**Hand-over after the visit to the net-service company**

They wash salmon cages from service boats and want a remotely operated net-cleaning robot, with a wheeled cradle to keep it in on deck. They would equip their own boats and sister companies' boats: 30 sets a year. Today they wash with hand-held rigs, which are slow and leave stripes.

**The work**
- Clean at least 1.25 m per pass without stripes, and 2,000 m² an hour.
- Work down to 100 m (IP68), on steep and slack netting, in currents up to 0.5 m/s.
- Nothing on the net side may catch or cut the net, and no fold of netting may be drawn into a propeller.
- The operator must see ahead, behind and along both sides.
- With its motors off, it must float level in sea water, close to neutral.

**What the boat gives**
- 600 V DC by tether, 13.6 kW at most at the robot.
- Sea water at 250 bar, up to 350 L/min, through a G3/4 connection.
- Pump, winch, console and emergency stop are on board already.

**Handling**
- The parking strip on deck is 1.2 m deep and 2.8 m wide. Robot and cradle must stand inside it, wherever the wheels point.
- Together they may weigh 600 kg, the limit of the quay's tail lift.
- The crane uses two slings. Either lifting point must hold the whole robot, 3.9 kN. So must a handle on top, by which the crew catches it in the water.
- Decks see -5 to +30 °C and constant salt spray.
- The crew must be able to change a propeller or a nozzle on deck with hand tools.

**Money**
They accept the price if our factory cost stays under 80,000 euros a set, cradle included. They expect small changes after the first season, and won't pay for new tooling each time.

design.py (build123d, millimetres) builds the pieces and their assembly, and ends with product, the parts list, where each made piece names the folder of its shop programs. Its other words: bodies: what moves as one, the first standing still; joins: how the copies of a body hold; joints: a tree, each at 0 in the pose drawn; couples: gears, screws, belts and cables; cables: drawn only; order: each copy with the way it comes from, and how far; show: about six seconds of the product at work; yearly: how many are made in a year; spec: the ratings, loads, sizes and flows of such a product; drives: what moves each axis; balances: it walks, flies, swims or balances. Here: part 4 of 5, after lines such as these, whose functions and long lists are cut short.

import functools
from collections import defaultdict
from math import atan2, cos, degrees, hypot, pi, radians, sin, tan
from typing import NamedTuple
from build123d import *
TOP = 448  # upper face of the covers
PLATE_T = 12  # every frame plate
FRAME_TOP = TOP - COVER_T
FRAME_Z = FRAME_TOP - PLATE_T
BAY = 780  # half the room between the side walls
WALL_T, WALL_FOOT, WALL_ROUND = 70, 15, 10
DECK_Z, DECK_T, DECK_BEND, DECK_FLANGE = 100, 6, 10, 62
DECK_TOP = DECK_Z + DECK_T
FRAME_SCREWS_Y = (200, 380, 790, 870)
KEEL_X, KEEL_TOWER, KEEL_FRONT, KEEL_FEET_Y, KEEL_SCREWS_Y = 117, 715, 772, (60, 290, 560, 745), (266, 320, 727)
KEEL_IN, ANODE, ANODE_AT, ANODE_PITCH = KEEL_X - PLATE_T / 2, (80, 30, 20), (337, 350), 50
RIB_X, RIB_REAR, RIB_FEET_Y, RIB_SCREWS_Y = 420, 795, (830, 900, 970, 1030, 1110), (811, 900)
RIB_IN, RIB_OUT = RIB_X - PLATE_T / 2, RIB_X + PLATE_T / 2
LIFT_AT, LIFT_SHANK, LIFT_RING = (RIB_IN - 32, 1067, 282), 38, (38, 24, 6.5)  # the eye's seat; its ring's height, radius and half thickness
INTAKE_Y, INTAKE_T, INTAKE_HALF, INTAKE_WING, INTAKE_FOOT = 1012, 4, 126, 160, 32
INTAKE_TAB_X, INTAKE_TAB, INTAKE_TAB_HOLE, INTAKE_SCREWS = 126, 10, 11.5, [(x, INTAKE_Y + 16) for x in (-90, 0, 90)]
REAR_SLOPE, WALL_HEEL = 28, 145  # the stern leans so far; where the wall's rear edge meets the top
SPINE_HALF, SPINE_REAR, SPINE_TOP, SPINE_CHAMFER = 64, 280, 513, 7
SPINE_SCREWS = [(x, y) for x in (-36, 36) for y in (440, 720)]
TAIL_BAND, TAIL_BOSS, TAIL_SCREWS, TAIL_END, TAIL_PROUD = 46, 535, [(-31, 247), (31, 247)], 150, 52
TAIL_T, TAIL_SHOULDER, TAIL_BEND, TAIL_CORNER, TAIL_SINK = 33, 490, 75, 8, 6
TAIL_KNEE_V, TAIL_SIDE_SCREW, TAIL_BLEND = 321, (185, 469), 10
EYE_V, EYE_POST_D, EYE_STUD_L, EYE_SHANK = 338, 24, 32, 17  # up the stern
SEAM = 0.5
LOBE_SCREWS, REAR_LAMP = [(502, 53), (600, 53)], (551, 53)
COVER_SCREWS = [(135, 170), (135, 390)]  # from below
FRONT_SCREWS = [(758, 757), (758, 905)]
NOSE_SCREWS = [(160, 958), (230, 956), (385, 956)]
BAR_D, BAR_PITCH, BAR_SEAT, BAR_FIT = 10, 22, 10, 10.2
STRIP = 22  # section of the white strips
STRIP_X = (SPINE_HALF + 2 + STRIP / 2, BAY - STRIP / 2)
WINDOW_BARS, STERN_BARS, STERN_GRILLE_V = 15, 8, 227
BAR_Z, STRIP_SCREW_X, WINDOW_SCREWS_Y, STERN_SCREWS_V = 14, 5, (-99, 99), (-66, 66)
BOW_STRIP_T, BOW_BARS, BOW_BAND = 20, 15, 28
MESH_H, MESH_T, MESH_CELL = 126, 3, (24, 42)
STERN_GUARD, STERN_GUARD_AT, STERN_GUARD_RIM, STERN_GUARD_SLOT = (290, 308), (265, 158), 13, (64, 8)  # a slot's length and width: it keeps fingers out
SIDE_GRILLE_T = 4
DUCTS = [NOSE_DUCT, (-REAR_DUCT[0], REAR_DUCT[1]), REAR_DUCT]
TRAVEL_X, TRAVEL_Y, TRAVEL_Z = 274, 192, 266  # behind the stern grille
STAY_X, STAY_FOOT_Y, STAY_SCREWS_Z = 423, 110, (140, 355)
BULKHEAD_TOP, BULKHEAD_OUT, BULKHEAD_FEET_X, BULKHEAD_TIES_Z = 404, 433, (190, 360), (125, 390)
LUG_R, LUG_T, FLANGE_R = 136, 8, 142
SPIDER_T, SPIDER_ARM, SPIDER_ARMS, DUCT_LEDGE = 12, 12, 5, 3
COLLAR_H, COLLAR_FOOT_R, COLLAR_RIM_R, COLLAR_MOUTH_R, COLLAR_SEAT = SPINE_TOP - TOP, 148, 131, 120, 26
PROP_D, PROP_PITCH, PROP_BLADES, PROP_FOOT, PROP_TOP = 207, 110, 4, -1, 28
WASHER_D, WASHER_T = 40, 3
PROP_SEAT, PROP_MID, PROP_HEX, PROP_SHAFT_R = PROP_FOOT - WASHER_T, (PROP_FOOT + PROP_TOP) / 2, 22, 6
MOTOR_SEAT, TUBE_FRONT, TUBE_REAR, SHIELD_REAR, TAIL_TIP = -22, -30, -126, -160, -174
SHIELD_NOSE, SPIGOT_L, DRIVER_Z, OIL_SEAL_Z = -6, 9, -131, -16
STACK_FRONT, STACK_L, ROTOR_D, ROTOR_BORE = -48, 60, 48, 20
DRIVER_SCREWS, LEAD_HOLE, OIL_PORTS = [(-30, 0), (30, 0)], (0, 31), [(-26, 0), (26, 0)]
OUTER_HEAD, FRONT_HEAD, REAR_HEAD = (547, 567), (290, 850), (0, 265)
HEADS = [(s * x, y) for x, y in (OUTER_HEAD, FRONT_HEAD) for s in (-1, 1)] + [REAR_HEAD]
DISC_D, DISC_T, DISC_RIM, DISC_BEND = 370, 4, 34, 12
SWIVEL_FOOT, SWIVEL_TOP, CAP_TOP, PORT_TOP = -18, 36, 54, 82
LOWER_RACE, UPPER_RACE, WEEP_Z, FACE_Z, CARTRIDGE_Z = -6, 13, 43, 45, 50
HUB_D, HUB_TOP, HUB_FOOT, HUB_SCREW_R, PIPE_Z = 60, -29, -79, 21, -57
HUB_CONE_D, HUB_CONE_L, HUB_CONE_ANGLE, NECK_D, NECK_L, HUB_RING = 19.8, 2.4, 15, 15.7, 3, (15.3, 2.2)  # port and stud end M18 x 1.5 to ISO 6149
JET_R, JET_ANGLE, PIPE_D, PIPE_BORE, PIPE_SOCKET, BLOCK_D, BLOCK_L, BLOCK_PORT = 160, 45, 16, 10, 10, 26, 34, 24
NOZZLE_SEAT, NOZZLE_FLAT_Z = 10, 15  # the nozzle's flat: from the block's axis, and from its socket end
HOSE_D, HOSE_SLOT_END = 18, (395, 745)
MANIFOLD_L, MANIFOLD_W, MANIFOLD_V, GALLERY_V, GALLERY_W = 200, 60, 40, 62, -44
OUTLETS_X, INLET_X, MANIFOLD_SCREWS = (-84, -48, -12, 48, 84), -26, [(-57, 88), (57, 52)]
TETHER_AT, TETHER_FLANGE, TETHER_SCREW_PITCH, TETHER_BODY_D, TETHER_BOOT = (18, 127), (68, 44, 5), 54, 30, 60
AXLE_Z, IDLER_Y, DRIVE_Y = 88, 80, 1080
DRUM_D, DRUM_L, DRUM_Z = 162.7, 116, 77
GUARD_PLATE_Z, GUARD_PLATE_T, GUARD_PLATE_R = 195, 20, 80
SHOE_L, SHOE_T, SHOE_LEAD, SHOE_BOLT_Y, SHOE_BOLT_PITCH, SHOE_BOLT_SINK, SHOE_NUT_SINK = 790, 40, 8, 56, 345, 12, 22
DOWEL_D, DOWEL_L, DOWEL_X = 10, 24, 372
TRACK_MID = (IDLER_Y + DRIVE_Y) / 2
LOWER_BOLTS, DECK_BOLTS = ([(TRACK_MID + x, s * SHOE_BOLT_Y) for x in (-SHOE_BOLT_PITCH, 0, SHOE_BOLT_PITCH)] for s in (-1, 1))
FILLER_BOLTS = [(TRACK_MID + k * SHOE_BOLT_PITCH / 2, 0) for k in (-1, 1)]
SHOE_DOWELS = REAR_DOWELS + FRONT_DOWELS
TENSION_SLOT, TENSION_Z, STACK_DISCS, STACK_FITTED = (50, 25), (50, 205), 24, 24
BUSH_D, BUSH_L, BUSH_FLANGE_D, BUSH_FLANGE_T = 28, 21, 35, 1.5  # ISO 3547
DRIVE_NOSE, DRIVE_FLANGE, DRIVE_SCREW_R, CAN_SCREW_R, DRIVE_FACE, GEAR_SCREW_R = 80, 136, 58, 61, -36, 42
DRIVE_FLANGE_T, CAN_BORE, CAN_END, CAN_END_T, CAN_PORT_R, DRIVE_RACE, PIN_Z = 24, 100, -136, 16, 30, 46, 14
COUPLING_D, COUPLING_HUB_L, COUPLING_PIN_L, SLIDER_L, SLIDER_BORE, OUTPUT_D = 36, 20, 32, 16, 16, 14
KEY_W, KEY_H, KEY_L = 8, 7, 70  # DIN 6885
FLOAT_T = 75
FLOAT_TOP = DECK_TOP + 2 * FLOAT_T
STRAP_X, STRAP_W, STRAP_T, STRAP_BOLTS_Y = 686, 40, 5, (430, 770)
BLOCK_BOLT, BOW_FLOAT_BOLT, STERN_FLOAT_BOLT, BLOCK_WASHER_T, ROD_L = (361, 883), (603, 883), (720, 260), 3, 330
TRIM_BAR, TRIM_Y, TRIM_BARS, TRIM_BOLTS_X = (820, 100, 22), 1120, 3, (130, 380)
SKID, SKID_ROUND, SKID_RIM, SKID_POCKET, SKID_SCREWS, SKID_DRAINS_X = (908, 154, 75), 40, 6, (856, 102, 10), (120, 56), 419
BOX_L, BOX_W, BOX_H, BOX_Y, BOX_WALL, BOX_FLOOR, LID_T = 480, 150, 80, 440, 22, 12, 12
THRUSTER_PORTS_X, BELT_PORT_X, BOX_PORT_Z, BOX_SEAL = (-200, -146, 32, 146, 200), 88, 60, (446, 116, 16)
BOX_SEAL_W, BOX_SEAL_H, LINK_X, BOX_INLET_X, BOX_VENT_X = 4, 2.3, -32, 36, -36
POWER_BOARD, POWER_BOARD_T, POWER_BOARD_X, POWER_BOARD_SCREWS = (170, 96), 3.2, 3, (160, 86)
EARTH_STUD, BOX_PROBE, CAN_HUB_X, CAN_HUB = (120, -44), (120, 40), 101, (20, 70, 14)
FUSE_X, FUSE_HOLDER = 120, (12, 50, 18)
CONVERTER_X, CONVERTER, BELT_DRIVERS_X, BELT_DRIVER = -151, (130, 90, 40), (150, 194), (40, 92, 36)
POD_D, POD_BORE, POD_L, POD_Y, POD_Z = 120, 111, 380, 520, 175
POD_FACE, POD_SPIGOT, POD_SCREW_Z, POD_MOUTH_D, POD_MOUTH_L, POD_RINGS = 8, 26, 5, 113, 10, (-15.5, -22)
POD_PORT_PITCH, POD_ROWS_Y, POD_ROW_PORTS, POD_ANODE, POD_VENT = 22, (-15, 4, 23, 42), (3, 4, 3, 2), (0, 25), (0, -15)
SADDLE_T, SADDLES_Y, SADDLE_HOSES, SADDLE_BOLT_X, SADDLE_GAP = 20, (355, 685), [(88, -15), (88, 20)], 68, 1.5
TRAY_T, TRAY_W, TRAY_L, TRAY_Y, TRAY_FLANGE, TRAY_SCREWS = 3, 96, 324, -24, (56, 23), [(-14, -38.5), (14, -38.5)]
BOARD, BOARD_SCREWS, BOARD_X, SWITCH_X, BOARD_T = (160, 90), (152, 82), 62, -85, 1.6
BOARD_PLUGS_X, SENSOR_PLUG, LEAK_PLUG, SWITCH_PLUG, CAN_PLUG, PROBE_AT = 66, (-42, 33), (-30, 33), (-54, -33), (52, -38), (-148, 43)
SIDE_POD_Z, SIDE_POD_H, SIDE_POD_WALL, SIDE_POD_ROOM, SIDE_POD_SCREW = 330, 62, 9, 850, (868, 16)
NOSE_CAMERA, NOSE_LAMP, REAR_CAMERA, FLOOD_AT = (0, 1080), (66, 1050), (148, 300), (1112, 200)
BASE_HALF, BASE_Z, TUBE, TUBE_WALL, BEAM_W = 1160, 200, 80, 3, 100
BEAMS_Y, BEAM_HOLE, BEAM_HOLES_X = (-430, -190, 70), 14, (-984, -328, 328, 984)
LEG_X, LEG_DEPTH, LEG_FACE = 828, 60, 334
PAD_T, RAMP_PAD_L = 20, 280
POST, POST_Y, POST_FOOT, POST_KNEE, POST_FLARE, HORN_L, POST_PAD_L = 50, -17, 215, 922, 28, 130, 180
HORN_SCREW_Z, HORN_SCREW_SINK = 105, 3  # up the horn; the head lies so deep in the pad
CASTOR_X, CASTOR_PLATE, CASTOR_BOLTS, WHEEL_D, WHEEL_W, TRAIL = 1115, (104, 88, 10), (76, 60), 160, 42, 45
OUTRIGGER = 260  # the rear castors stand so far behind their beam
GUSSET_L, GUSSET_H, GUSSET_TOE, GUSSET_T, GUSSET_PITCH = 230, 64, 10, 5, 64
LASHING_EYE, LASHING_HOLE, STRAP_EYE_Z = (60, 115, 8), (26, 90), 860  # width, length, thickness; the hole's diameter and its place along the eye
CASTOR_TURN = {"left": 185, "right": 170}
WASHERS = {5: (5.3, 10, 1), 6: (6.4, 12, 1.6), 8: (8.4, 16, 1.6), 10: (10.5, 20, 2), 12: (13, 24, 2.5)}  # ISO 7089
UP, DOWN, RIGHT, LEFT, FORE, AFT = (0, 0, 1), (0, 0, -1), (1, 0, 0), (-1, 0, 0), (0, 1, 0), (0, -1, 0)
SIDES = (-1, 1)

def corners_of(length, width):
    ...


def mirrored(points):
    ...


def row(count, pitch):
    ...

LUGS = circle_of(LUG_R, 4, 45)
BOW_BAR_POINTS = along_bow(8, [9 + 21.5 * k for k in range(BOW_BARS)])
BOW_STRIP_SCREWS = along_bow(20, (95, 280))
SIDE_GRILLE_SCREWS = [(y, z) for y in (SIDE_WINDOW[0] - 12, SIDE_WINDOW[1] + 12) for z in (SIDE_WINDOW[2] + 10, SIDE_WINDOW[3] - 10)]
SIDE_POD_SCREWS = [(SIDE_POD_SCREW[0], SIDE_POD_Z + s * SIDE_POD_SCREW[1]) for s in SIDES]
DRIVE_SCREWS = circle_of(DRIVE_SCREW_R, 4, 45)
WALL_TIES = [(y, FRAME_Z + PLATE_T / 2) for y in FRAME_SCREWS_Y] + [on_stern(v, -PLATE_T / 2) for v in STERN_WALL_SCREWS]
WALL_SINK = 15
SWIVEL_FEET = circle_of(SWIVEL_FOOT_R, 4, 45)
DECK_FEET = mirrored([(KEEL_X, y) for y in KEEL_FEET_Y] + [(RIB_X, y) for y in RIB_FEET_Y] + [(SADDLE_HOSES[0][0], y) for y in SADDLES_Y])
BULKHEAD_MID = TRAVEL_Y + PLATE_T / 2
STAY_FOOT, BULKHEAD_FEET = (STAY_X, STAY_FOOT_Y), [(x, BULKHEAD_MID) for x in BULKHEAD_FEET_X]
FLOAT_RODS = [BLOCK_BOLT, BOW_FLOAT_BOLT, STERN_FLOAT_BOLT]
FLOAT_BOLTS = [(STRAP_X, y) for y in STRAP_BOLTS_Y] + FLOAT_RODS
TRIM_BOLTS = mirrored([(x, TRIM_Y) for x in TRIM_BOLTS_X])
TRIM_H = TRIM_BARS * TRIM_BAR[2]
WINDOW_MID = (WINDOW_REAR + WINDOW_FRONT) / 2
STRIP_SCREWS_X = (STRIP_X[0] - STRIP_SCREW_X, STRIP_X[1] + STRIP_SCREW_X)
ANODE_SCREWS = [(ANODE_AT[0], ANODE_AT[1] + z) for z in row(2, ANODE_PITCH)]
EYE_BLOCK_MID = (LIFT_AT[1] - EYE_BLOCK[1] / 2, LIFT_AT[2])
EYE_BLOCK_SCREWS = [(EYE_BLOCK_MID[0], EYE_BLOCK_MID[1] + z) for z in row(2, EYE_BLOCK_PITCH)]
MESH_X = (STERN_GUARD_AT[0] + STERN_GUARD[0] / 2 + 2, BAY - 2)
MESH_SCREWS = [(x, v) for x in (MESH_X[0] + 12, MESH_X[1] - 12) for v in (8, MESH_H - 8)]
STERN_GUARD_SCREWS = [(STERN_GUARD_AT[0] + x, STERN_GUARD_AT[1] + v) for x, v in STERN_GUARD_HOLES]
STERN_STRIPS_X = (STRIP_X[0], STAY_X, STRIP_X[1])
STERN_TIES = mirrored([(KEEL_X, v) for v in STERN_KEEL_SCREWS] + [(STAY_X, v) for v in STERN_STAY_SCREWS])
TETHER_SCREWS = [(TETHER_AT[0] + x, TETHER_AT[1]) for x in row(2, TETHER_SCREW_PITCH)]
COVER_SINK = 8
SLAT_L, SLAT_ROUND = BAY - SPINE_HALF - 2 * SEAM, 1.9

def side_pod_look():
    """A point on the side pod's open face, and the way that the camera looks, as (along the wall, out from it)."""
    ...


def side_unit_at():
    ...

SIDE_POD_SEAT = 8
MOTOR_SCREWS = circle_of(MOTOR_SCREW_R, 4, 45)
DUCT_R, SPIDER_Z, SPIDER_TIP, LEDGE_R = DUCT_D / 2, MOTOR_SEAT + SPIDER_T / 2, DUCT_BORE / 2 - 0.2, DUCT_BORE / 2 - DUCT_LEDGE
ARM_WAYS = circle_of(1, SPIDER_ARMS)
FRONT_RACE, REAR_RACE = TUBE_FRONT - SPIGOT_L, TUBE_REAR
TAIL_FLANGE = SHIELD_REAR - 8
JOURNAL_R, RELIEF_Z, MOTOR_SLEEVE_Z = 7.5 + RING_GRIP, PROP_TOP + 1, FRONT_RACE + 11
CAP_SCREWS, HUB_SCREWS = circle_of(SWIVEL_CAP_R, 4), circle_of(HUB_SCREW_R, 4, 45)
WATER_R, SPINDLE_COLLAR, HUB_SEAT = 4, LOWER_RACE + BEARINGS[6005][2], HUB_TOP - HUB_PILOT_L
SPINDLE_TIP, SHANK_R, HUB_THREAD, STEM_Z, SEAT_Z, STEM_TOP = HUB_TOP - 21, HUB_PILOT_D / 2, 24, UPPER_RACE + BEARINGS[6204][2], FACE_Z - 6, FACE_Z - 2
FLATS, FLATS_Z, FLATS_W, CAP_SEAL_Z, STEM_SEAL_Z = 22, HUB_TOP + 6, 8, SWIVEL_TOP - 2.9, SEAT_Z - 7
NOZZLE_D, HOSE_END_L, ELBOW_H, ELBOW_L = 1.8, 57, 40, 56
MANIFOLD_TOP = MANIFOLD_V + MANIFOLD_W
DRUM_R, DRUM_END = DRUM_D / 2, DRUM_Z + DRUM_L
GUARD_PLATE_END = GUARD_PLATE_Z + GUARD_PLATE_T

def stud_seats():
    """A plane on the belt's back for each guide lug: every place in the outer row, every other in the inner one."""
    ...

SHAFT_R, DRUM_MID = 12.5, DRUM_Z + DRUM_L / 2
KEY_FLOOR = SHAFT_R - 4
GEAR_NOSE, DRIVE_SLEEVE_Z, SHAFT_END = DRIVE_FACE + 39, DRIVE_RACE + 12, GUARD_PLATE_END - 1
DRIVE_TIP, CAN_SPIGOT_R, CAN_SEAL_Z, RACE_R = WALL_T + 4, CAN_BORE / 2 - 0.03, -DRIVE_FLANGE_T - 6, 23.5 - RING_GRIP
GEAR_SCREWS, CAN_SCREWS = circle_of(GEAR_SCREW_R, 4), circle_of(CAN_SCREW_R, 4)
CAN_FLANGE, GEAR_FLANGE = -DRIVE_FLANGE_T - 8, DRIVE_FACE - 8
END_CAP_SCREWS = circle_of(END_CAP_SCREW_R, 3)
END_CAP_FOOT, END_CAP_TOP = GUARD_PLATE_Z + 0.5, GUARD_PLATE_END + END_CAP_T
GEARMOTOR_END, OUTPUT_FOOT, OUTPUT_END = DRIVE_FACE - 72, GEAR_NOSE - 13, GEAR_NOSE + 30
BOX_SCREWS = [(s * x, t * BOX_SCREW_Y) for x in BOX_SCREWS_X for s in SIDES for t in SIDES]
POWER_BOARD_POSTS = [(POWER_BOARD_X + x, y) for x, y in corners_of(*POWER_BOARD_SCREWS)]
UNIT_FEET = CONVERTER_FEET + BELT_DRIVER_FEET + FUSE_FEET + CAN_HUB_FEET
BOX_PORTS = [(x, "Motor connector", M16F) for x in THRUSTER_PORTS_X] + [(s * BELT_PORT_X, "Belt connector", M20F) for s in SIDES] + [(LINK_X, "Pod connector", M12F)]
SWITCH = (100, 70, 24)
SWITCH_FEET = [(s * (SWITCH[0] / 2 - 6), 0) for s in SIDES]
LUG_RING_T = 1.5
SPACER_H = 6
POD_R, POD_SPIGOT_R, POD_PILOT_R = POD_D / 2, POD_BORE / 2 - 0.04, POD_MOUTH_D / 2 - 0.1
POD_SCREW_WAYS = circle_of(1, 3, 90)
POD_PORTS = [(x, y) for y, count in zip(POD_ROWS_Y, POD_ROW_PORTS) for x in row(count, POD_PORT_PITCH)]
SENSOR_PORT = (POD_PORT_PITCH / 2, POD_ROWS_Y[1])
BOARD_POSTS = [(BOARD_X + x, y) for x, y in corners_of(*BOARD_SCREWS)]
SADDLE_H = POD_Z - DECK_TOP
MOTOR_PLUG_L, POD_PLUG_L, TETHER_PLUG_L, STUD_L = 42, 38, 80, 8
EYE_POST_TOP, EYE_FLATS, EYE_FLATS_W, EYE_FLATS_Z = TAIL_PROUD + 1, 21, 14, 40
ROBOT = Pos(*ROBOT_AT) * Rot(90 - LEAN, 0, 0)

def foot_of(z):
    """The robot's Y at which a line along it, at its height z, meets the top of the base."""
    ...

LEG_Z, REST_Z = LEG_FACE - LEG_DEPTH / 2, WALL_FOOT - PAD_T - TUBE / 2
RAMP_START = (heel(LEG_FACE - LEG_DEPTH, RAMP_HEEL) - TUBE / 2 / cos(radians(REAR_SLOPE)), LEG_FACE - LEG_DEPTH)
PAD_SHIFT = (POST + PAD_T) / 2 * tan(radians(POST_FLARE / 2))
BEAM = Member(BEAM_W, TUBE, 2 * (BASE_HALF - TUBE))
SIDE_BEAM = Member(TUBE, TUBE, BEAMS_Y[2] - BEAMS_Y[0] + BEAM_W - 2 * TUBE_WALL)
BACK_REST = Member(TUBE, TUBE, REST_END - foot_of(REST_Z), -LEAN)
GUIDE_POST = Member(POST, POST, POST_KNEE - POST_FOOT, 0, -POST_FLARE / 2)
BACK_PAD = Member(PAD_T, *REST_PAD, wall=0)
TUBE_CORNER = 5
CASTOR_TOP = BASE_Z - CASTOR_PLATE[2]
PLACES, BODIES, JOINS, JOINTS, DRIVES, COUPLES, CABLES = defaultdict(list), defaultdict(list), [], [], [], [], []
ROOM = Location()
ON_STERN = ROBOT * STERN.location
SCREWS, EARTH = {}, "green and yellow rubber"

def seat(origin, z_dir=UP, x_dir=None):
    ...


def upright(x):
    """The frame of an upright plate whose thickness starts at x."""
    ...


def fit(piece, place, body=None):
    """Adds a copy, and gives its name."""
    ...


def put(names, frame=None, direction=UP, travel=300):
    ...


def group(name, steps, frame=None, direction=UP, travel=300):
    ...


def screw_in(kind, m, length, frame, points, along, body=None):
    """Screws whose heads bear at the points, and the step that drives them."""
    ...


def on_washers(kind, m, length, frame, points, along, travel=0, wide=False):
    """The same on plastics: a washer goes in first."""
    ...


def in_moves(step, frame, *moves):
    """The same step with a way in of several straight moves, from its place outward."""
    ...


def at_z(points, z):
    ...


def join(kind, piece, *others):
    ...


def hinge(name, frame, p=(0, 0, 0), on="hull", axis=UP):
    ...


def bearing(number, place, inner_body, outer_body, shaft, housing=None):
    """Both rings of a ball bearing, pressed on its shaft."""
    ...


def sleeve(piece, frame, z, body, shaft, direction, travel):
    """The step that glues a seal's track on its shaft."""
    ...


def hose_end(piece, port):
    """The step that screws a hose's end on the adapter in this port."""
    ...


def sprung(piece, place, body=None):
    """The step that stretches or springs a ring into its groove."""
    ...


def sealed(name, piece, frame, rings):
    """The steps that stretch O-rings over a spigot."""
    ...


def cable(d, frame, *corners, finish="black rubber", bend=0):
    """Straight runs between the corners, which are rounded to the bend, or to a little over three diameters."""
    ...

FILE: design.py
def thruster(name, frame):
    """Builds one thruster on the bench."""
    tube, stator, rear, front, tail = (fit(piece, frame) for piece in ("Motor tube", "Stator", "Rear shield", "Front shield", "Motor tail"))
    shaft, rotor, propeller = (fit(piece, frame, name) for piece in ("Motor shaft", "Rotor", "Propeller"))
    seal, pin = fit("Shaft seal 20", frame * Pos(0, 0, SHIELD_NOSE - 7)), fit("Drive pin", frame * seat((0, -10, PROP_MID), FORE), name)
    join("glue", stator, tube)
    join("glue", rotor, shaft)
    oil_seal = fit("Oil seal", frame * seat((0, 0, OIL_SEAL_Z), DOWN))
    join("press", front, seal, oil_seal)
    join("press", pin, shaft)
    hinge(name, frame)
    DRIVES.append({"joint": name, "by": [stator, rotor], "rated": 9.2, "peak": 18, "speed": 2600 * 6, "brake": False})
    cable(5, frame, (*LEAD_HOLE, STACK_FRONT - STACK_L - 6), (*LEAD_HOLE, DRIVER_Z - 3), finish="red rubber")
    cable(7, frame, (0, 0, TAIL_TIP + STUD_L), (0, 0, DRIVER_Z - 17))
    cable(2.5, frame, (5, 0, TAIL_TIP + STUD_L), (5, 0, SHIELD_REAR + 3), (*DRIVER_SCREWS[1], SHIELD_REAR + 3), (*DRIVER_SCREWS[1], DRIVER_Z - 7), finish=EARTH)
    fittings = [put(fit(piece, frame * seat((*p, TAIL_TIP), DOWN)), frame, DOWN, 20) for piece, p in zip(("Motor connector", "Oil plug", "Compensator"), [(0, 0), *OIL_PORTS])]
    return [
        put(tube), put(stator, frame, UP, 100),
        *group(f"{name} rear shield", sealed("O-ring 80", rear, frame, [TUBE_REAR + 4.5]), frame, DOWN, 40),
        *group(f"{name} rotor", [put(shaft), put(rotor, frame, DOWN, 90), put(bearing(6002, frame * Pos(0, 0, REAR_RACE), name, None, shaft), frame, DOWN, 20),
                                 put(bearing(6202, frame * Pos(0, 0, FRONT_RACE), name, None, shaft, front), frame, UP, 100),
                                 sleeve("Motor sleeve", frame, MOTOR_SLEEVE_Z, name, shaft, UP, 90)], frame, UP, 110),
        *group(f"{name} front shield", [*sealed("O-ring 80", front, frame, [TUBE_FRONT - 4.5]), put(oil_seal, frame, DOWN, 30), put(seal, frame, UP, 20)], frame, UP, 100),
        put(fit("Motor spider", frame), frame, UP, 80), screw_in("Cap", 4, 30, frame, at_z(MOTOR_SCREWS, MOTOR_SEAT + SPIDER_T), DOWN),
        put(fit("Duct", frame), frame, DOWN, 220), *[screw_in("Countersunk", 6, 20, frame, [(DUCT_R * u, DUCT_R * v, SPIDER_Z)], (-u, -v, 0)) for u, v in ARM_WAYS],
        put(fit("Thruster driver", frame * Pos(0, 0, DRIVER_Z)), frame, DOWN, 50),
        screw_in("Cap", 3, 10, frame, at_z(DRIVER_SCREWS, DRIVER_Z - 4), UP),
        *group(f"{name} tail", [*sealed("O-ring 80", tail, frame, [SHIELD_REAR + 4.5]), *fittings], frame, DOWN, 30),
        screw_in("Cap", 4, 55, frame, at_z(MOTOR_SCREWS, TAIL_FLANGE), UP),
        put(fit("Propeller washer", frame * Pos(0, 0, PROP_SEAT), name), frame, UP, 70), put(fit("Propeller hub", frame, name), frame, UP, 70),
        put(pin, frame, FORE, 30), put(propeller, frame, UP, 70),
        put(fit("Propeller washer", frame * Pos(0, 0, PROP_TOP), name), frame, UP, 30),
        put(fit("Lock nut M10", frame * Pos(0, 0, PROP_TOP + WASHER_T), name), frame, UP, 30),
    ]


def cleaning_head(name, at, hose_angle):
    """The swivel goes into the deck from above, the disc onto its spindle from below."""
    frame = ROBOT * Pos(*at, DECK_TOP)
    body, cap, spindle, hub = fit("Swivel body", frame), fit("Swivel cap", frame), fit("Spindle", frame, name), fit("Disc hub", frame, name)
    lower, upper, face = fit("Shaft seal 30", frame * seat((0, 0, SWIVEL_FOOT + 7), DOWN)), fit("Shaft seal 20", frame * Pos(0, 0, STEM_SEAL_Z)), fit("Face seal seat", frame, name)
    join("press", lower, body)
    join("press", upper, cap)
    join("glue", face, spindle)
    hinge(name, frame)
    port = frame * Pos(0, 0, PORT_TOP)
    swivel = [
        put(body), put(lower, frame, DOWN, 20),
        *group(f"{name} spindle", [put(spindle), put(bearing(6005, frame * Pos(0, 0, LOWER_RACE), name, None, spindle), frame, DOWN, 70),
                                   put(bearing(6204, frame * Pos(0, 0, UPPER_RACE), name, None, spindle), frame, UP, 50),
                                   sleeve("Spindle sleeve", frame, FLATS_Z + FLATS_W / 2, name, spindle, DOWN, 60), sleeve("Stem sleeve", frame, STEM_Z, name, spindle, UP, 20),
                                   put(face, frame, UP, 10), sprung("O-ring 15", frame * Pos(0, 0, HUB_SEAT - HUB_RING[1] / 2), name)], frame, UP, 100),
        *group(f"{name} cap", [*sealed("O-ring 43", cap, frame, [CAP_SEAL_Z]), put(upper, frame, DOWN, 20), sprung("Circlip 35", frame * Pos(0, 0, STEM_SEAL_Z))], frame, UP, 30),
        screw_in("Cap", 6, 30, frame, at_z(CAP_SCREWS, CAP_TOP), DOWN),
        put(fit("Face seal", frame), frame, UP, 45), put(fit("Hose adapter", port), frame, UP, 30),
    ]
    rotor, nozzles = [put(hub)], []
    for turn in (0, 180):
        arm = frame * Rot(0, 0, turn)
        aim = arm * seat((JET_R - BLOCK_PORT, 0, PIPE_Z), RIGHT, (0, -sin(radians(JET_ANGLE)), -cos(radians(JET_ANGLE))))
        pipe, block = fit("Jet pipe", arm * seat((HUB_D / 2 - PIPE_SOCKET, 0, PIPE_Z), RIGHT), name), fit("Nozzle block", aim, name)
        join("weld", pipe, hub, block)
        rotor += [put(pipe, arm, RIGHT, 30), put(block, arm, RIGHT, 30)]
        nozzles.append(put(fit("Nozzle", aim * seat((NOZZLE_SEAT, 0, BLOCK_PORT), RIGHT), name), aim, RIGHT, 20))
    rotor += [*nozzles, put(fit("Disc", frame * Pos(0, 0, HUB_FOOT - DISC_T), name), frame, DOWN, 60), screw_in("Button", 6, 12, frame, at_z(HUB_SCREWS, HUB_FOOT - DISC_T), UP, name)]
    return ([*group(f"{name} swivel", swivel, frame, UP, 400), screw_in("Button", 6, 16, frame, at_z(SWIVEL_FEET, -DECK_T), UP),
             hose_end("Hose end", port) if hose_angle is None else hose_end("Hose elbow", port * Rot(0, 0, hose_angle))], group(f"{name} rotor", rotor, frame, DOWN, 120))


def belt_drive(name, frame, shaft):
    """The gearmotor in its pressure can, with the drum's shaft."""
    housing, motor, output, hub = fit("Drive housing", frame), fit("Gearmotor", frame), fit("Gearmotor output", frame, name), fit("Coupling hub", frame, name)
    seal, pin = fit("Shaft seal 30", frame * Pos(0, 0, DRIVE_TIP - 7)), fit("Coupling pin", frame * seat((0, -COUPLING_PIN_L / 2, PIN_Z), FORE), name)
    join("press", seal, housing)
    join("press", pin, hub)
    hinge(name, frame)
    DRIVES.append({"joint": name, "by": [motor, output], "rated": 24, "peak": 48, "speed": 170 * 6, "brake": False})
    cable(7, frame, (0, 0, CAN_END + STUD_L), (0, 0, GEARMOTOR_END))
    cable(2.5, frame, (6, 0, CAN_END + STUD_L), (6, 0, GEARMOTOR_END - 6), (34, -27, GEARMOTOR_END - 6), (34, -27, GEAR_FLANGE - 2.5), (GEAR_SCREW_R, -16, GEAR_FLANGE - 2.5), finish=EARTH)
    return [
        *sealed("O-ring 96", housing, frame, [CAN_SEAL_Z]), put(seal, frame, UP, 20),
        *group(f"{name} shaft", [put(shaft), put(bearing(6005, frame * Pos(0, 0, DRIVE_RACE), name, None, shaft, housing), frame, UP, 180),
                                 sleeve("Drive sleeve", frame, DRIVE_SLEEVE_Z, name, shaft, UP, 170)], frame, DOWN, 260),
        sprung("Circlip 47", frame * Pos(0, 0, DRIVE_RACE)), put(fit("Coupling slider", frame, name), frame, DOWN, 90),
        *group(f"{name} gear", [put([motor, output]), put(hub, frame, UP, 40), put(pin, frame, FORE, 60)], frame, DOWN, 80),
        put(fit("Earth lug", frame * seat((*GEAR_SCREWS[0], GEAR_FLANGE), DOWN, RIGHT)), frame, DOWN, 80),
        screw_in("Cap", 4, 20, frame, at_z(GEAR_SCREWS[:1], GEAR_FLANGE - LUG_RING_T) + at_z(GEAR_SCREWS[1:], GEAR_FLANGE), UP),
        put(fit("Motor can", frame), frame, DOWN, 110), screw_in("Cap", 6, 20, frame, at_z(CAN_SCREWS, CAN_FLANGE), UP),
        *[put(fit(piece, frame * seat((0, y, CAN_END), DOWN)), frame, DOWN, 20) for piece, y in (("Belt connector", 0), ("Vent plug", CAN_PORT_R), ("Button anode", -CAN_PORT_R))],
    ]


def track_frame(s):
    return ROBOT * seat((s * BAY, 0, AXLE_Z), (s, 0, 0), FORE)


def through_bolts(s, bolts, length, z):
    """Bolts from the track plate through shoe or float and wall, with their washers and nuts at z."""
    track = track_frame(s)
    return [*on_washers("Cap", 10, length, track, [(x, s * y, GUARD_PLATE_END - SHOE_BOLT_SINK) for x, y in bolts], DOWN),
            *[step for x, y in bolts for step in nut_on_washer(10, track * seat((x, s * y, z), DOWN))]]


def side_unit(s, side):
    """A side wall with its whole track, its grille and its pod."""
    track = track_frame(s)
    front, rear = track * Pos(DRIVE_Y, 0), track * Pos(IDLER_Y, 0)
    drive, idler = f"{side} belt drive", f"{side} belt idler"
    wall, shaft, drum = fit(f"Side wall {side}", upright(s * BAY)), fit("Drive shaft", front, drive), fit("Drive drum", front, drive)
    axle, roller, belt = fit("Idler axle", rear), fit("Idler drum", rear, idler), fit("Belt", track)
    shoes = [fit("Belt shoe", track * Pos(TRACK_MID, 0) * turn) for turn in (Rot(), Rot(0, 0, 180))]
    filler = fit("Track float", track * Pos(TRACK_MID, 0, (WALL_T + GUARD_PLATE_Z) / 2))
    rivets = [put(fit("Belt rivet", track * stud.location), track * stud.location, UP, 20) for stud in stud_seats()]
    join("press", belt, *[step["put"][0] for step in rivets])
    cap, cap_bush = fit("Bearing cap", front), fit("Bush", front * Pos(0, 0, END_CAP_FOOT - BUSH_FLANGE_T))
    bushes = [fit("Bush", rear * seat((0, 0, z), along), idler) for z, along in ((DRUM_Z - BUSH_FLANGE_T, UP), (DRUM_END + BUSH_FLANGE_T, DOWN))]
    join("press", roller, *bushes)
    join("press", cap, cap_bush)
    dowelled = []
    for shoe, y in zip(shoes, (SHOE_BOLT_Y, -SHOE_BOLT_Y)):
        inner, outer = ([fit("Dowel", track * Pos(*p, z - DOWEL_L / 2)) for p in SHOE_DOWELS if p[1] == y] for z in (WALL_T, GUARD_PLATE_Z))
        join("press", shoe, *inner, *outer)
        dowelled += group(shoe.lower(), [put(shoe), put(inner, track, DOWN, 20), put(outer, track, UP, 20)], track, UP, 200)
    washer = -WASHERS[8][2]
    stack = washer - STACK_FITTED
    tensioners = [put([fit(piece, track * seat((x, 0, z), RIGHT)) for z in TENSION_Z], track, LEFT, 30) for piece, x in (("Washer M8", washer), ("Spring stack", stack))]
    hinge(idler, rear)
    COUPLES.append({"follows": idler, "drive": drive, "between": [roller, drum], "belt": belt})
    outer = s * (BAY + WALL_T)
    pod = ROBOT * seat((outer, 0, SIDE_POD_Z), (0, 0, -s), FORE)
    look = (*side_pod_look()[1], 0)
    hood = [put(fit("Side pod", pod)), put(fit("Camera", pod * seat((*side_unit_at(), s * (SIDE_POD_WALL - SIDE_POD_H / 2)), (0, 0, -s), look)), pod, AFT, 80),
            *on_washers("Button", 6, 16, pod, [(*side_unit_at(), s * (4 - SIDE_POD_H / 2))], (0, 0, s))]
    return [
        put(wall),
        *group(drive, belt_drive(drive, front, shaft), track, DOWN, 230), *on_washers("Cap", 8, 70, front, at_z(DRIVE_SCREWS, WALL_T - WALL_SINK), DOWN, wide=True),
        put(fit("Key", front, drive), front, RIGHT, 130), put(drum, track, UP, 150), screw_in("Set", 8, 20, front, [(KEY_FLOOR + KEY_H + 20, 0, DRUM_MID)], LEFT, drive) | {"travel": 90},
        *group(idler, [put(roller), put(bushes[0], track, DOWN, 30), put(bushes[1], track, UP, 30), put(axle, track, DOWN, 160)], track, UP, 200),
        *dowelled, put(filler, track, UP, 200), put(belt) | {"in_place": "wound"}, *rivets,
        put(fit("Track plate", track), track, UP, 60), *through_bolts(s, LOWER_BOLTS + FILLER_BOLTS, 200, SHOE_NUT_SINK),
        *tensioners, *on_washers("Cap", 8, 120, track, [(stack, 0, z) for z in TENSION_Z], RIGHT),
        *group(f"{side} bearing cap", [put(cap), put(cap_bush, track, DOWN, 30)], track, UP, 40),
        screw_in("Cap", 4, 25, front, at_z(END_CAP_SCREWS, END_CAP_TOP - 5), DOWN),
        put(fit("Side grille", upright(outer if s > 0 else outer - SIDE_GRILLE_T)), track, UP, 200),
        screw_in("Button", 5, 20, ROBOT, [(outer + s * SIDE_GRILLE_T, y, z) for y, z in SIDE_GRILLE_SCREWS], (-s, 0, 0)),
        *group(f"{side} side pod", hood, track, UP, 200), *on_washers("Cap", 5, 25, ROBOT, [(outer + s * SIDE_POD_SEAT, y, z) for y, z in SIDE_POD_SCREWS], (-s, 0, 0), 70),
    ]


def board_on_spacers(piece, frame, x, posts, thickness, length):
    return [put([fit("Board spacer", frame * Pos(*p)) for p in posts], frame, UP, 90), put(fit(piece, frame * Pos(x, 0, SPACER_H)), frame, UP, 90),
            screw_in("Cap", 3, length, frame, at_z(posts, SPACER_H + thickness), DOWN)]


POD = ROBOT * seat((0, POD_Y, POD_Z), FORE, LEFT)
BOX = ROBOT * Pos(0, BOX_Y, FLOAT_TOP)


def control_pod():
    front, rear = (POD * Rot(0, turn, 0) * Pos(0, 0, POD_L / 2) for turn in (0, 180))
    tray = POD * seat((0, TRAY_Y + TRAY_T / 2, 0), FORE, UP)
    plate, probe = fit("Pod tray", tray * Pos(0, 0, -TRAY_T)), fit("Leak probe", tray * Pos(*PROBE_AT))
    join("glue", probe, plate)
    chassis = [*[put(fit("Depth sensor" if p == SENSOR_PORT else "Pod connector", front * Pos(*p, POD_FACE)), front, UP, 60) for p in POD_PORTS],
               put(plate, front, DOWN, 30), screw_in("Cap", 4, 10, front, at_z(TRAY_SCREWS, -POD_SPIGOT - TRAY_T), UP),
               put(probe, tray, UP, 20), *board_on_spacers("Control board", tray, BOARD_X, BOARD_POSTS, BOARD_T, 12),
               put(fit("Ethernet switch", tray * Pos(SWITCH_X, 0)), tray, UP, 40), screw_in("Cap", 3, 8, tray, [(SWITCH_X + x, y, 3) for x, y in SWITCH_FEET], DOWN)]
    fittings = [put(fit(piece, rear * Pos(*p, POD_FACE)), rear, UP, 20) for piece, p in (("Vent plug", POD_VENT), ("Button anode", POD_ANODE))]
    steps = [put(fit("Pod tube", POD))]
    for piece, cap, load, travel in (("Pod rear cap", rear, fittings, 40), ("Pod cap", front, chassis, POD_L)):
        steps += group(piece.lower(), [*sealed("O-ring 107", fit(piece, cap), cap, POD_RINGS), *load], cap, UP, travel)
        steps += [screw_in("Button", 4, 10, cap, [(POD_R * u, POD_R * v, -POD_SCREW_Z)], (-u, -v, 0)) for u, v in POD_SCREW_WAYS]
    return steps


def clamped_pod():
    saddles, straps = ([fit(piece, POD * Pos(0, 0, y - POD_Y - SADDLE_T / 2)) for y in SADDLES_Y] for piece in ("Pod saddle", "Pod strap"))
    steps = [put(saddles, ROBOT, UP, 350), screw_in("Button", 6, 20, ROBOT, at_z(DECK_FEET + mirrored([STAY_FOOT]), DECK_Z), UP),
             *group("control pod", control_pod(), ROBOT, UP, 350), put(straps, ROBOT, UP, 250),
             *on_washers("Cap", 6, 90, ROBOT, at_z(mirrored([(SADDLE_BOLT_X, y) for y in SADDLES_Y]), POD_Z + SADDLE_H), DOWN, 200)]
    join("clamp", "Pod tube-1", *saddles, *straps)
    return steps


def power_box():
    floor, box = BOX * Pos(0, 0, BOX_FLOOR), fit("Power box", BOX)
    probe = fit("Leak probe", floor * Pos(*BOX_PROBE))
    join("glue", probe, box)
    return [
        put(box), put(probe, BOX, UP, 90),
        put([fit(piece, floor * Pos(x, 0)) for piece, x in (("Converter", CONVERTER_X), ("CAN hub", CAN_HUB_X), ("Fuse holder", FUSE_X), *[("Belt driver", x) for x in BELT_DRIVERS_X])], BOX, UP, 90),
        screw_in("Cap", 3, 8, floor, at_z(UNIT_FEET, 3), DOWN) | {"travel": 90},
        *board_on_spacers("Power board", floor, POWER_BOARD_X, POWER_BOARD_POSTS, POWER_BOARD_T, 14),
        *[put(fit("Earth lug", floor * Pos(*EARTH_STUD, z) * Rot(0, 0, turn)), BOX, UP, 90) for z, turn in ((0, 90), (LUG_RING_T, 0))],
        screw_in("Cap", 4, 10, floor, [(*EARTH_STUD, 2 * LUG_RING_T)], DOWN) | {"travel": 90},
        *[put(fit(piece, BOX * seat((x, BOX_W / 2, BOX_PORT_Z), FORE)), BOX, FORE, 20) for x, piece, _ in BOX_PORTS],
        put([fit(piece, BOX * seat((x, -BOX_W / 2, BOX_PORT_Z), AFT, RIGHT)) for piece, x in (("Tether connector", BOX_INLET_X), ("Vent plug", BOX_VENT_X))], BOX, AFT, 20),
        put(fit("Lid seal", BOX * Pos(0, 0, BOX_H - BOX_SEAL_H + 1.5)), BOX, UP, 20), put(fit("Power lid", BOX * Pos(0, 0, BOX_H)), BOX, UP, 20),
        screw_in("Cap", 6, 25, BOX, [(x, y, BOX_H + LID_T) for x, y in BOX_SCREWS if abs(x) != KEEL_X], DOWN),
    ]


def window_grille(s, side):
    """Bars caught between two strips, which are screwed down on the top frame."""
    frame = ROBOT * Pos(0, WINDOW_MID, FRAME_TOP)
    inner, outer = (frame * Pos(s * x, 0) for x in STRIP_X)
    rods = [fit("White grille bar" if k == WINDOW_BARS - 1 else "Grille bar", frame * seat((s * sum(STRIP_X) / 2, y, BAR_Z), RIGHT)) for k, y in enumerate(row(WINDOW_BARS, BAR_PITCH))]
    steps = [put(fit("Window strip", inner * Rot(0, 0, 90 + 90 * s))), put(rods, frame, (s, 0, 0), 20), put(fit("Window strip", outer * Rot(0, 0, 90 - 90 * s)), frame, (s, 0, 0), 20)]
    return [*group(f"{side} window grille", steps, frame, UP, 130), screw_in("Countersunk", 4, 30, frame, [(s * x, y, STRIP) for x in STRIP_SCREWS_X for y in WINDOW_SCREWS_Y], DOWN)]


def stern_grille(s, side):
    frame, edge_on = ON_STERN * Pos(0, STERN_GRILLE_V), (0, -sin(radians(REAR_SLOPE)), cos(radians(REAR_SLOPE)))
    strips = [fit("Black stern strip" if x == STAY_X else "Stern strip", frame * Pos(s * x, 0)) for x in STERN_STRIPS_X]
    slats = [fit("Stern slat", frame * seat((s * (SPINE_HALF + SEAM), v, STRIP / 2), (s, 0, 0), edge_on)) for v in row(STERN_BARS, BAR_PITCH)]
    return [put(fit("Stern guard", ON_STERN * Pos(s * STERN_GUARD_AT[0], STERN_GUARD_AT[1])), ON_STERN, UP, 80),
            screw_in("Countersunk", 4, 12, ON_STERN, [(s * x, v, MESH_T) for x, v in STERN_GUARD_SCREWS], DOWN),
            *group(f"{side} stern grille", [put(strips), put(slats, frame, (s, 0, 0), SLAT_L + 10)], frame, UP, 130),
            screw_in("Countersunk", 4, 30, frame, [(s * x, v, STRIP) for x in STERN_STRIPS_X for v in STERN_SCREWS_V], DOWN),
            put(fit("Stern mesh", ON_STERN * Pos(s * sum(MESH_X) / 2, 0)), ON_STERN, UP, 80)]


def wall_ties(ties, sides=SIDES, wide=True):
    return [step for s in sides for step in on_washers("Cap", 6, 70, ROBOT, [(s * (BAY + WALL_T - WALL_SINK), y, z) for y, z in ties], (-s, 0, 0), 100, wide)]


def bow_grille(s, side):
    strips = [fit("Bow strip", upright(s * x - BOW_STRIP_T / 2)) for x in (RIB_OUT + BOW_STRIP_T / 2, BAY - BOW_STRIP_T / 2)]
    rods = [fit("Bow bar" if k else "White bow bar", ROBOT * seat((s * (RIB_OUT + BAY) / 2, y, z), RIGHT)) for k, (y, z) in enumerate(BOW_BAR_POINTS)]
    return [*group(f"{side} bow grille", [put(strips[0]), put(rods, ROBOT, (s, 0, 0), 30), put(strips[1], ROBOT, (s, 0, 0), 30)], ROBOT, (0, 0.7071, 0.7071), 200),
            screw_in("Button", 6, 30, ROBOT, [(s * RIB_IN, y, z) for y, z in BOW_STRIP_SCREWS], (s, 0, 0)), *wall_ties(BOW_STRIP_SCREWS, [s], wide=False)]


def collar(name, frame):
    steps = [put(fit("Collar", frame)), put(fit("Guard", frame), frame, DOWN, 70), put(fit("Collar liner", frame), frame, DOWN, 70)]
    return [*group(name, steps, frame, UP, 100), *on_washers("Cap", 6, 65, frame, at_z(LUGS, COLLAR_SEAT), DOWN, 110)]


def lid():
    """The top frame with covers, ducts and spine."""
    covers = ROBOT * Pos(0, 0, FRAME_TOP)
    steps = [
        put(fit("Top frame", ROBOT * Pos(0, 0, FRAME_Z))),
        put([fit("Camera", ROBOT * seat((*NOSE_CAMERA, FRAME_Z), UP, FORE)),
             *[fit("Lamp", ROBOT * seat((*p, FRAME_Z), UP, look)) for at, look in ((NOSE_LAMP, FORE), (REAR_LAMP, AFT)) for p in mirrored([at])]], ROBOT, DOWN, 40),
        screw_in("Button", 6, 20, ROBOT, at_z([NOSE_CAMERA, *mirrored([NOSE_LAMP])], FRAME_TOP), DOWN),
        *[put(fit(piece, ROBOT), ROBOT, UP, 80) for piece in ("Nose cap", "Vent panel left", "Vent panel right")],
        screw_in("Tapping", 4.2, 25, ROBOT, at_z(mirrored(NOSE_SCREWS), FRAME_Z), UP),
        put([fit(f"{end} cover {side}", covers) for end in ("Rear", "Front") for side in ("left", "right")], ROBOT, UP, 80),
        screw_in("Countersunk", 8, 35, ROBOT, at_z(mirrored(FRONT_SCREWS), TOP), DOWN), screw_in("Button", 6, 25, ROBOT, at_z(mirrored(COVER_SCREWS), FRAME_Z), UP),
        *on_washers("Cap", 6, 30, ROBOT, at_z(mirrored(LOBE_SCREWS), TOP - COVER_SINK), DOWN), *on_washers("Cap", 6, 40, ROBOT, at_z(mirrored([REAR_LAMP]), TOP - COVER_SINK), DOWN),
    ]
    for name, at, turn in zip(("nose thruster", "left rear thruster", "right rear thruster"), DUCTS, (-90, 0, 0)):
        frame = ROBOT * Pos(*at, TOP)
        steps += [*group(name, thruster(name, frame), ROBOT, UP, 300), *collar(f"{name} collar", frame * Rot(0, 0, turn))]
    return steps + [put(fit("Spine", ROBOT), ROBOT, UP, 120), screw_in("Cap", 10, 40, ROBOT, at_z(SPINE_SCREWS, FRAME_Z), UP)]


def nut_on_washer(m, place):
    return [put(fit(f"Washer M{m}", place), place, UP, 40), put(fit(f"Lock nut M{m}", place * Pos(0, 0, WASHERS[m][2])), place, UP, 40)]


OUTLETS = [ON_STERN * seat((x, MANIFOLD_TOP, GALLERY_W), FORE, DOWN) for x in OUTLETS_X]


def stern():
    return [
        put(fit("Stern frame", ON_STERN)),
        *group("manifold", [put(fit("Manifold", ON_STERN)), put(fit("Gallery plug", ON_STERN * seat((MANIFOLD_L / 2, GALLERY_V, GALLERY_W), RIGHT)), ON_STERN, RIGHT, 30),
                            put([fit("Hose adapter", port) for port in OUTLETS], ON_STERN, FORE, 30)], ON_STERN, DOWN, 30),
        screw_in("Cap", 8, 25, ON_STERN, at_z(MANIFOLD_SCREWS, 0), DOWN),
        *[hose_end("Hose end" if k == 2 else "Hose elbow", port) for k, port in enumerate(OUTLETS)],
        put([fit("Inlet nipple", ON_STERN * Pos(INLET_X, GALLERY_V, -PLATE_T)), fit("Tether socket", ON_STERN * Pos(*TETHER_AT)), fit("Eye post", ON_STERN * Pos(0, EYE_V))], ON_STERN, UP, 70),
        screw_in("Button", 5, 16, ON_STERN, at_z(TETHER_SCREWS, TETHER_FLANGE[2]), DOWN), *nut_on_washer(12, ON_STERN * seat((0, EYE_V, -PLATE_T), DOWN)),
    ]


def float_layers(pieces, foot):
    """Two layers on each side; the left ones are the right ones turned over."""
    return [put([fit(piece, ROBOT * place) for piece in pieces for place in (Pos(0, 0, z), Pos(0, 0, z + FLOAT_T) * Rot(0, 180, 0))], ROBOT, UP, TOP + 20 - z) for z in (foot, foot + FLOAT_T)]


def floats():
    washers, rods = FLOAT_TOP + 2 * FLOAT_T, mirrored(FLOAT_RODS)
    return [
        *float_layers(["Float"], DECK_TOP), *float_layers(["Float block", "Bow float", "Stern float"], FLOAT_TOP),
        put([fit("Float washer", ROBOT * Pos(*p, washers)) for p in rods] + [fit("Float strap", ROBOT * Pos(s * STRAP_X, sum(STRAP_BOLTS_Y) / 2, FLOAT_TOP)) for s in SIDES], ROBOT, UP, 250),
        put([fit("Float rod", ROBOT * Pos(*p, DECK_Z - 11 + ROD_L)) for p in rods], ROBOT, UP, ROD_L + 10),
        screw_in("Cap", 8, 180, ROBOT, at_z(mirrored(FLOAT_BOLTS[:2]), FLOAT_TOP + STRAP_T), DOWN),
        put([fit("Lock nut M8", ROBOT * seat((*p, DECK_Z), DOWN)) for p in mirrored(FLOAT_BOLTS)], ROBOT, DOWN, 40),
        put([fit("Lock nut M8", ROBOT * Pos(*p, washers + BLOCK_WASHER_T)) for p in rods], ROBOT, UP, 30),
    ]

def trim():
    foot = DECK_Z - SKID[2]
    return [*[put(fit("Trim bar", ROBOT * seat((0, TRIM_Y, DECK_Z - k * TRIM_BAR[2]), DOWN, RIGHT)), ROBOT, DOWN, 100) for k in range(TRIM_BARS)],
            screw_in("Countersunk", 10, 90, ROBOT, at_z(TRIM_BOLTS, DECK_Z - TRIM_H), UP), put([fit("Lock nut M10", ROBOT * Pos(*p, DECK_TOP)) for p in TRIM_BOLTS], ROBOT, UP, 30),
            put(fit("Trim skid", ROBOT * Pos(0, TRIM_Y, foot)), ROBOT, DOWN, 80), screw_in("Countersunk", 8, 25, ROBOT * Pos(0, TRIM_Y), at_z(corners_of(*SKID_SCREWS), foot), UP)]


def lifting_eye(s):
    return [put(fit("Eye block", ROBOT * seat((s * RIB_IN, *EYE_BLOCK_MID), (0, 0, -s), (-s, 0, 0))), ROBOT, FORE, 120),
            *on_washers("Cap", 10, 40, ROBOT, [(s * RIB_OUT, *p) for p in EYE_BLOCK_SCREWS], (-s, 0, 0)),
            put(fit("Lifting eye", ROBOT * seat((s * LIFT_AT[0], *LIFT_AT[1:]), FORE, RIGHT)), ROBOT, FORE, 50)]


def travel_thruster(s, side):
    """It is screwed to its bulkhead on the bench, and both are lowered in."""
    name, frame = f"{side} travel thruster", ROBOT * seat((s * TRAVEL_X, TRAVEL_Y, TRAVEL_Z), AFT, UP)
    bulkhead = fit("Bulkhead", ROBOT * seat((0, BULKHEAD_MID + s * PLATE_T / 2, 0), (0, -s, 0), (s, 0, 0)))
    unit = [put(bulkhead), *group(name, thruster(name, frame), frame, UP, 250), *on_washers("Cap", 6, 20, frame, at_z(LUGS, LUG_T), DOWN)]
    return [*group(f"{side} bulkhead", unit, ROBOT, UP, 380), screw_in("Cap", 6, 25, ROBOT, [(s * KEEL_IN, BULKHEAD_MID, z) for z in BULKHEAD_TIES_Z], (s, 0, 0)),
            in_moves(screw_in("Cap", 6, 25, ROBOT, [(s * STAY_X, TRAVEL_Y + PLATE_T, z) for z in STAY_SCREWS_Z], AFT), ROBOT, (0, 40, 0), (0, 0, 400)),
            screw_in("Button", 6, 20, ROBOT, [(s * x, y, DECK_Z) for x, y in BULKHEAD_FEET], UP)]


def robot():
    hose_angle = degrees(atan2(HOSE_SLOT_END[1] - OUTER_HEAD[1], HOSE_SLOT_END[0] - OUTER_HEAD[0]))
    heads = [cleaning_head(name, at, angle) for name, at, angle in zip(("left outer disc", "right outer disc", "left front disc", "right front disc", "rear disc"),
                                                                       HEADS, (180 - hose_angle, hose_angle, 0, 180, None))]
    sides = list(zip(SIDES, ("left", "right")))
    steps = [
        put(fit("Deck", ROBOT * Pos(0, 0, DECK_Z))), *[step for swivel, _ in heads for step in swivel],
        put([fit(piece, upright(s * x - PLATE_T / 2)) for piece, x in (("Keel", KEEL_X), ("Rib", RIB_X), ("Stay", STAY_X)) for s in SIDES], ROBOT, UP, 100),
        *clamped_pod(), *trim(), *[step for s in SIDES for step in lifting_eye(s)],
        *[step for s in SIDES for step in (put(fit("Anode", ROBOT * seat((s * KEEL_IN, *ANODE_AT), (-s, 0, 0), UP)), ROBOT, UP, 150),
                                           screw_in("Cap", 6, 30, ROBOT, [(s * (KEEL_IN - ANODE[2]), *p) for p in ANODE_SCREWS], (s, 0, 0)))],
    ]
    for s, side in sides:
        steps += [*group(f"{side} side", side_unit(s, side), ROBOT, (s, 0, 0), 200), *through_bolts(s, DECK_BOLTS, 240, -DECK_T)]
    steps += [
        *floats(),
        put(fit("Intake grille", ROBOT * seat((0, INTAKE_Y, DECK_TOP), AFT, RIGHT)), ROBOT, UP, 320), screw_in("Button", 6, 12, ROBOT, at_z(INTAKE_SCREWS, DECK_Z), UP),
        put(fit("Camera", ROBOT * seat((STAY_X + PLATE_T / 2, *REAR_CAMERA), LEFT, AFT)), ROBOT, UP, 150), screw_in("Cap", 6, 20, ROBOT, [(STAY_X - PLATE_T / 2, *REAR_CAMERA)], RIGHT),
        *[step for s, side in sides for step in travel_thruster(s, side)],
        *group("stern", stern(), ON_STERN, UP, 200), screw_in("Countersunk", 6, 25, ON_STERN, at_z(STERN_TIES, 0), DOWN), *wall_ties(WALL_TIES[len(FRAME_SCREWS_Y):]),
        *group("power box", power_box(), ROBOT, UP, 250), screw_in("Cap", 6, 110, BOX, [(x, y, BOX_H + LID_T) for x, y in BOX_SCREWS if abs(x) == KEEL_X], DOWN),
    ]
    for s, side in sides:
        steps += [*bow_grille(s, side), in_moves(put(fit("Floodlight", ROBOT * seat((s * RIB_IN, *FLOOD_AT), (s, 0, 0), FORE))), ROBOT, (-s * 10, 0, 0), (0, 150, 0)),
                  in_moves(screw_in("Cap", 6, 20, ROBOT, [(s * RIB_OUT, *FLOOD_AT)], (-s, 0, 0)), ROBOT, (s * 50, 0, 0), (0, 150, 0)), *stern_grille(s, side)]
    return steps + [
        screw_in("Button", 5, 12, ON_STERN, at_z(mirrored(MESH_SCREWS), MESH_T), DOWN),
        *group("lid", lid(), ROBOT, UP, 260), *wall_ties(WALL_TIES[:len(FRAME_SCREWS_Y)]),
        screw_in("Cap", 6, 25, ROBOT, at_z(mirrored([(KEEL_X, y) for y in KEEL_SCREWS_Y]), FRAME_TOP), DOWN) | {"travel": 130},
        *on_washers("Cap", 6, 45, ROBOT, at_z(mirrored([(RIB_X, y) for y in RIB_SCREWS_Y]), TOP - COVER_SINK), DOWN, 130),
        *[step for s, side in sides for step in window_grille(s, side)],
        put(fit("Spine tail", ROBOT), ON_STERN, UP, 320), *on_washers("Cap", 6, 120, ROBOT, at_z(TAIL_SCREWS, TAIL_BOSS - TAIL_SINK), DOWN),
        *[screw_in("Button", 5, 12, ROBOT, [(s * SPINE_HALF, *TAIL_SIDE_SCREW)], (-s, 0, 0)) for s in SIDES],
        put(fit("Eye bolt", ON_STERN * Pos(0, EYE_V, EYE_POST_TOP)), ON_STERN, UP, 30),
        *[step for _, rotor in heads for step in rotor],
    ]


def cradle():
    """Welded first, then painted; pads and castors follow."""
    beams = [fit(piece, seat((-BEAM.length / 2, y, BASE_Z + TUBE / 2), RIGHT, FORE)) for piece, y in zip(("Base beam", "Middle beam", "Base beam"), BEAMS_Y)]
    welded, later, slope = [], [], radians(REAR_SLOPE)
    for s, side in zip(SIDES, ("left", "right")):
        x, first = s * LEG_X, BEAMS_Y[0] - BEAM_W / 2 + TUBE_WALL
        run = seat((s * (BASE_HALF - TUBE / 2), first, BASE_Z + TUBE / 2), FORE, RIGHT)
        slide = ROBOT * seat((x, *RAMP_START), (0, -sin(slope), -cos(slope)), (0, cos(slope), -sin(slope)))
        back = ROBOT * seat((x, foot_of(REST_Z), REST_Z), FORE, UP)
        stand = Pos(s * (BASE_HALF - TUBE - POST / 2), POST_Y, POST_FOOT) * Rot(0, 0, 90 - 90 * s)
        knee = stand * Pos(0, 0, GUIDE_POST.length) * Rot(0, POST_FLARE, 0)
        beam, sill = fit("Side beam", run), fit("Sill", seat((x, BEAMS_Y[1] + BEAM_W / 2, BASE_Z + TUBE / 2), FORE, RIGHT))
        leg, ramp, rest = fit("Leg", ROBOT * seat((x, foot_of(LEG_Z), LEG_Z), FORE, UP)), fit("Ramp", slide), fit("Back rest", back)
        post, horn, tip = fit("Guide post", stand), fit("Guide horn", knee), fit("Horn cap", knee * Pos(0, 0, HORN_L))
        caps = [fit("Tube cap", run * Pos(0, 0, z)) for z in (-TUBE_WALL, SIDE_BEAM.length)] + [fit("Tube cap", back * Pos(0, 0, BACK_REST.length))]
        corners = [Pos(s * CASTOR_X, y) for y in (BEAMS_Y[0], BEAMS_Y[2] + OUTRIGGER)]
        plates = [fit(piece, corner * Pos(0, 0, CASTOR_TOP)) for piece, corner in zip(("Castor plate", "Outrigger plate"), corners)]
        gussets = [fit("Gusset", seat((s * (BASE_HALF - TUBE / 2) + dx - GUSSET_T / 2, BEAMS_Y[2] + BEAM_W / 2, BASE_Z), RIGHT, FORE)) for dx in row(2, GUSSET_PITCH)]
        half = LASHING_EYE[2] / 2
        eyes = [fit("Lashing eye", seat((s * (BASE_HALF + half), y, BASE_Z + 10), RIGHT, FORE)) for y in (BEAMS_Y[0], BEAMS_Y[2])]
        strap_eye = fit("Lashing eye", seat((s * (BASE_HALF - TUBE + half), POST_Y + POST / 2 - TUBE_CORNER, STRAP_EYE_Z), RIGHT, UP))
        for piece, others in ((plates[1], gussets), (caps[1], gussets), (beam, beams + caps[:2] + plates + eyes + [post]), (strap_eye, [post]), (sill, beams[1:] + [rest]),
                              (leg, [beams[0], ramp]), (ramp, [beams[1]]), (rest, caps[2:]), (horn, [post, tip])):
            join("weld", piece, *others)
        welded.append([put(beam), put(sill, ROOM, UP, 120), put(caps[0], ROOM, AFT, 30), put(caps[1], ROOM, FORE, 30), put(plates, ROOM, DOWN, 30), put(gussets, ROOM, UP, 100), put(eyes, ROOM, (s, 0, 0), 40),
                       put(leg, ROOM, UP, 100), put(ramp, ROBOT, FORE, 300), put(rest, ROOM, UP, 100), put(caps[2], back, UP, 30), put(post, ROOM, UP, 120), put(horn, ROOM, UP, 50), put(tip, knee, UP, 30),
                       put(strap_eye, ROOM, (s, 0, 0), 40)])
        pads = [(fit("Ramp pad", slide * Pos((TUBE + PAD_T) / 2, 0, -TUBE / 2 * tan(slope) - (LEG_DEPTH - 4) / cos(slope))), ramp, slide, RIGHT),
                (fit("Back pad", back * Pos((TUBE + PAD_T) / 2, s * (BAY + (WALL_T - WALL_ROUND) / 2 - LEG_X + 8), BACK_REST.length - BACK_PAD.length)), rest, back, RIGHT),
                (fit("Post pad", stand * Pos(-(POST + PAD_T) / 2, 0, GUIDE_POST.length + PAD_SHIFT - POST_PAD_L)), post, stand, LEFT),
                (fit("Horn pad", knee * Pos(-(POST + PAD_T) / 2, 0, -PAD_SHIFT)), horn, knee, LEFT)]
        for pad, tube, frame, direction in pads:
            join("glue", pad, tube)
            later.append(put(pad, frame, direction, 60))
        later.append(screw_in("Countersunk", 6, 25, knee, [(HORN_SCREW_SINK - PAD_T - POST / 2, 0, HORN_SCREW_Z)], RIGHT))
        join("rests", f"Side wall {side}-1", pads[0][0], pads[1][0])
        for corner, end, turn in zip(corners, ("front", "rear"), (CASTOR_TURN[side], 0)):
            swivel, wheel, fork = f"{side} {end} castor", f"{side} {end} wheel", corner * Rot(0, 0, turn)
            axle = fork * seat((0, TRAIL, WHEEL_D / 2), RIGHT)
            hinge(swivel, corner, (0, 0, CASTOR_TOP - 16))
            hinge(wheel, axle, on=swivel)
            later += [put([fit("Castor head", corner), fit("Castor fork", fork, swivel), fit("Castor wheel", axle, wheel)], ROOM, DOWN, 60),
                      *[in_moves(screw_in("Hex", 8, 12, corner, [(*p, CASTOR_TOP - 4)], UP), ROOM, (0, 0, -15), (2 * p[0], 2 * p[1], 0), (0, 0, -200)) for p in corners_of(*CASTOR_BOLTS)]]
    left, right = welded
    return [left[0], put(beams, ROOM, RIGHT, 50), put(right[0]["put"], ROOM, RIGHT, 50), *left[1:], *right[1:], *later]


ORDER = [*group("cradle", cradle()), *group("robot", robot(), ROBOT, FORE, 1400)]


HOSE_BEND, REAR_HOSE_BEND = 90, 70  # ISO 11237 R19, DN10, 280 bar: it may be bent to 65
POWER_D, SIGNAL_D, LEAD_D, WIRE_D, TETHER_D = 8.5, 6, 4, 2.5, 16
PORT_Z, PORT_Y = FLOAT_TOP + BOX_PORT_Z, BOX_W / 2 - STUD_L
ELBOW_Z = DECK_TOP + PORT_TOP + ELBOW_H
BOARD_Z = POD_Z + TRAY_Y + TRAY_T / 2 + SPACER_H + BOARD_T
SWITCH_Z = POD_Z + TRAY_Y + TRAY_T / 2 + SWITCH[2]
INNER_PORT, OUTER_PORT, POD_FRONT = POD_PORT_PITCH / 2, 1.5 * POD_PORT_PITCH, POD_Y + POD_L / 2 + POD_FACE
ROWS_Z = [POD_Z + y for y in POD_ROWS_Y]


def sided(s, *corners):
    return [(s * x, y, z) for x, y, z in corners]
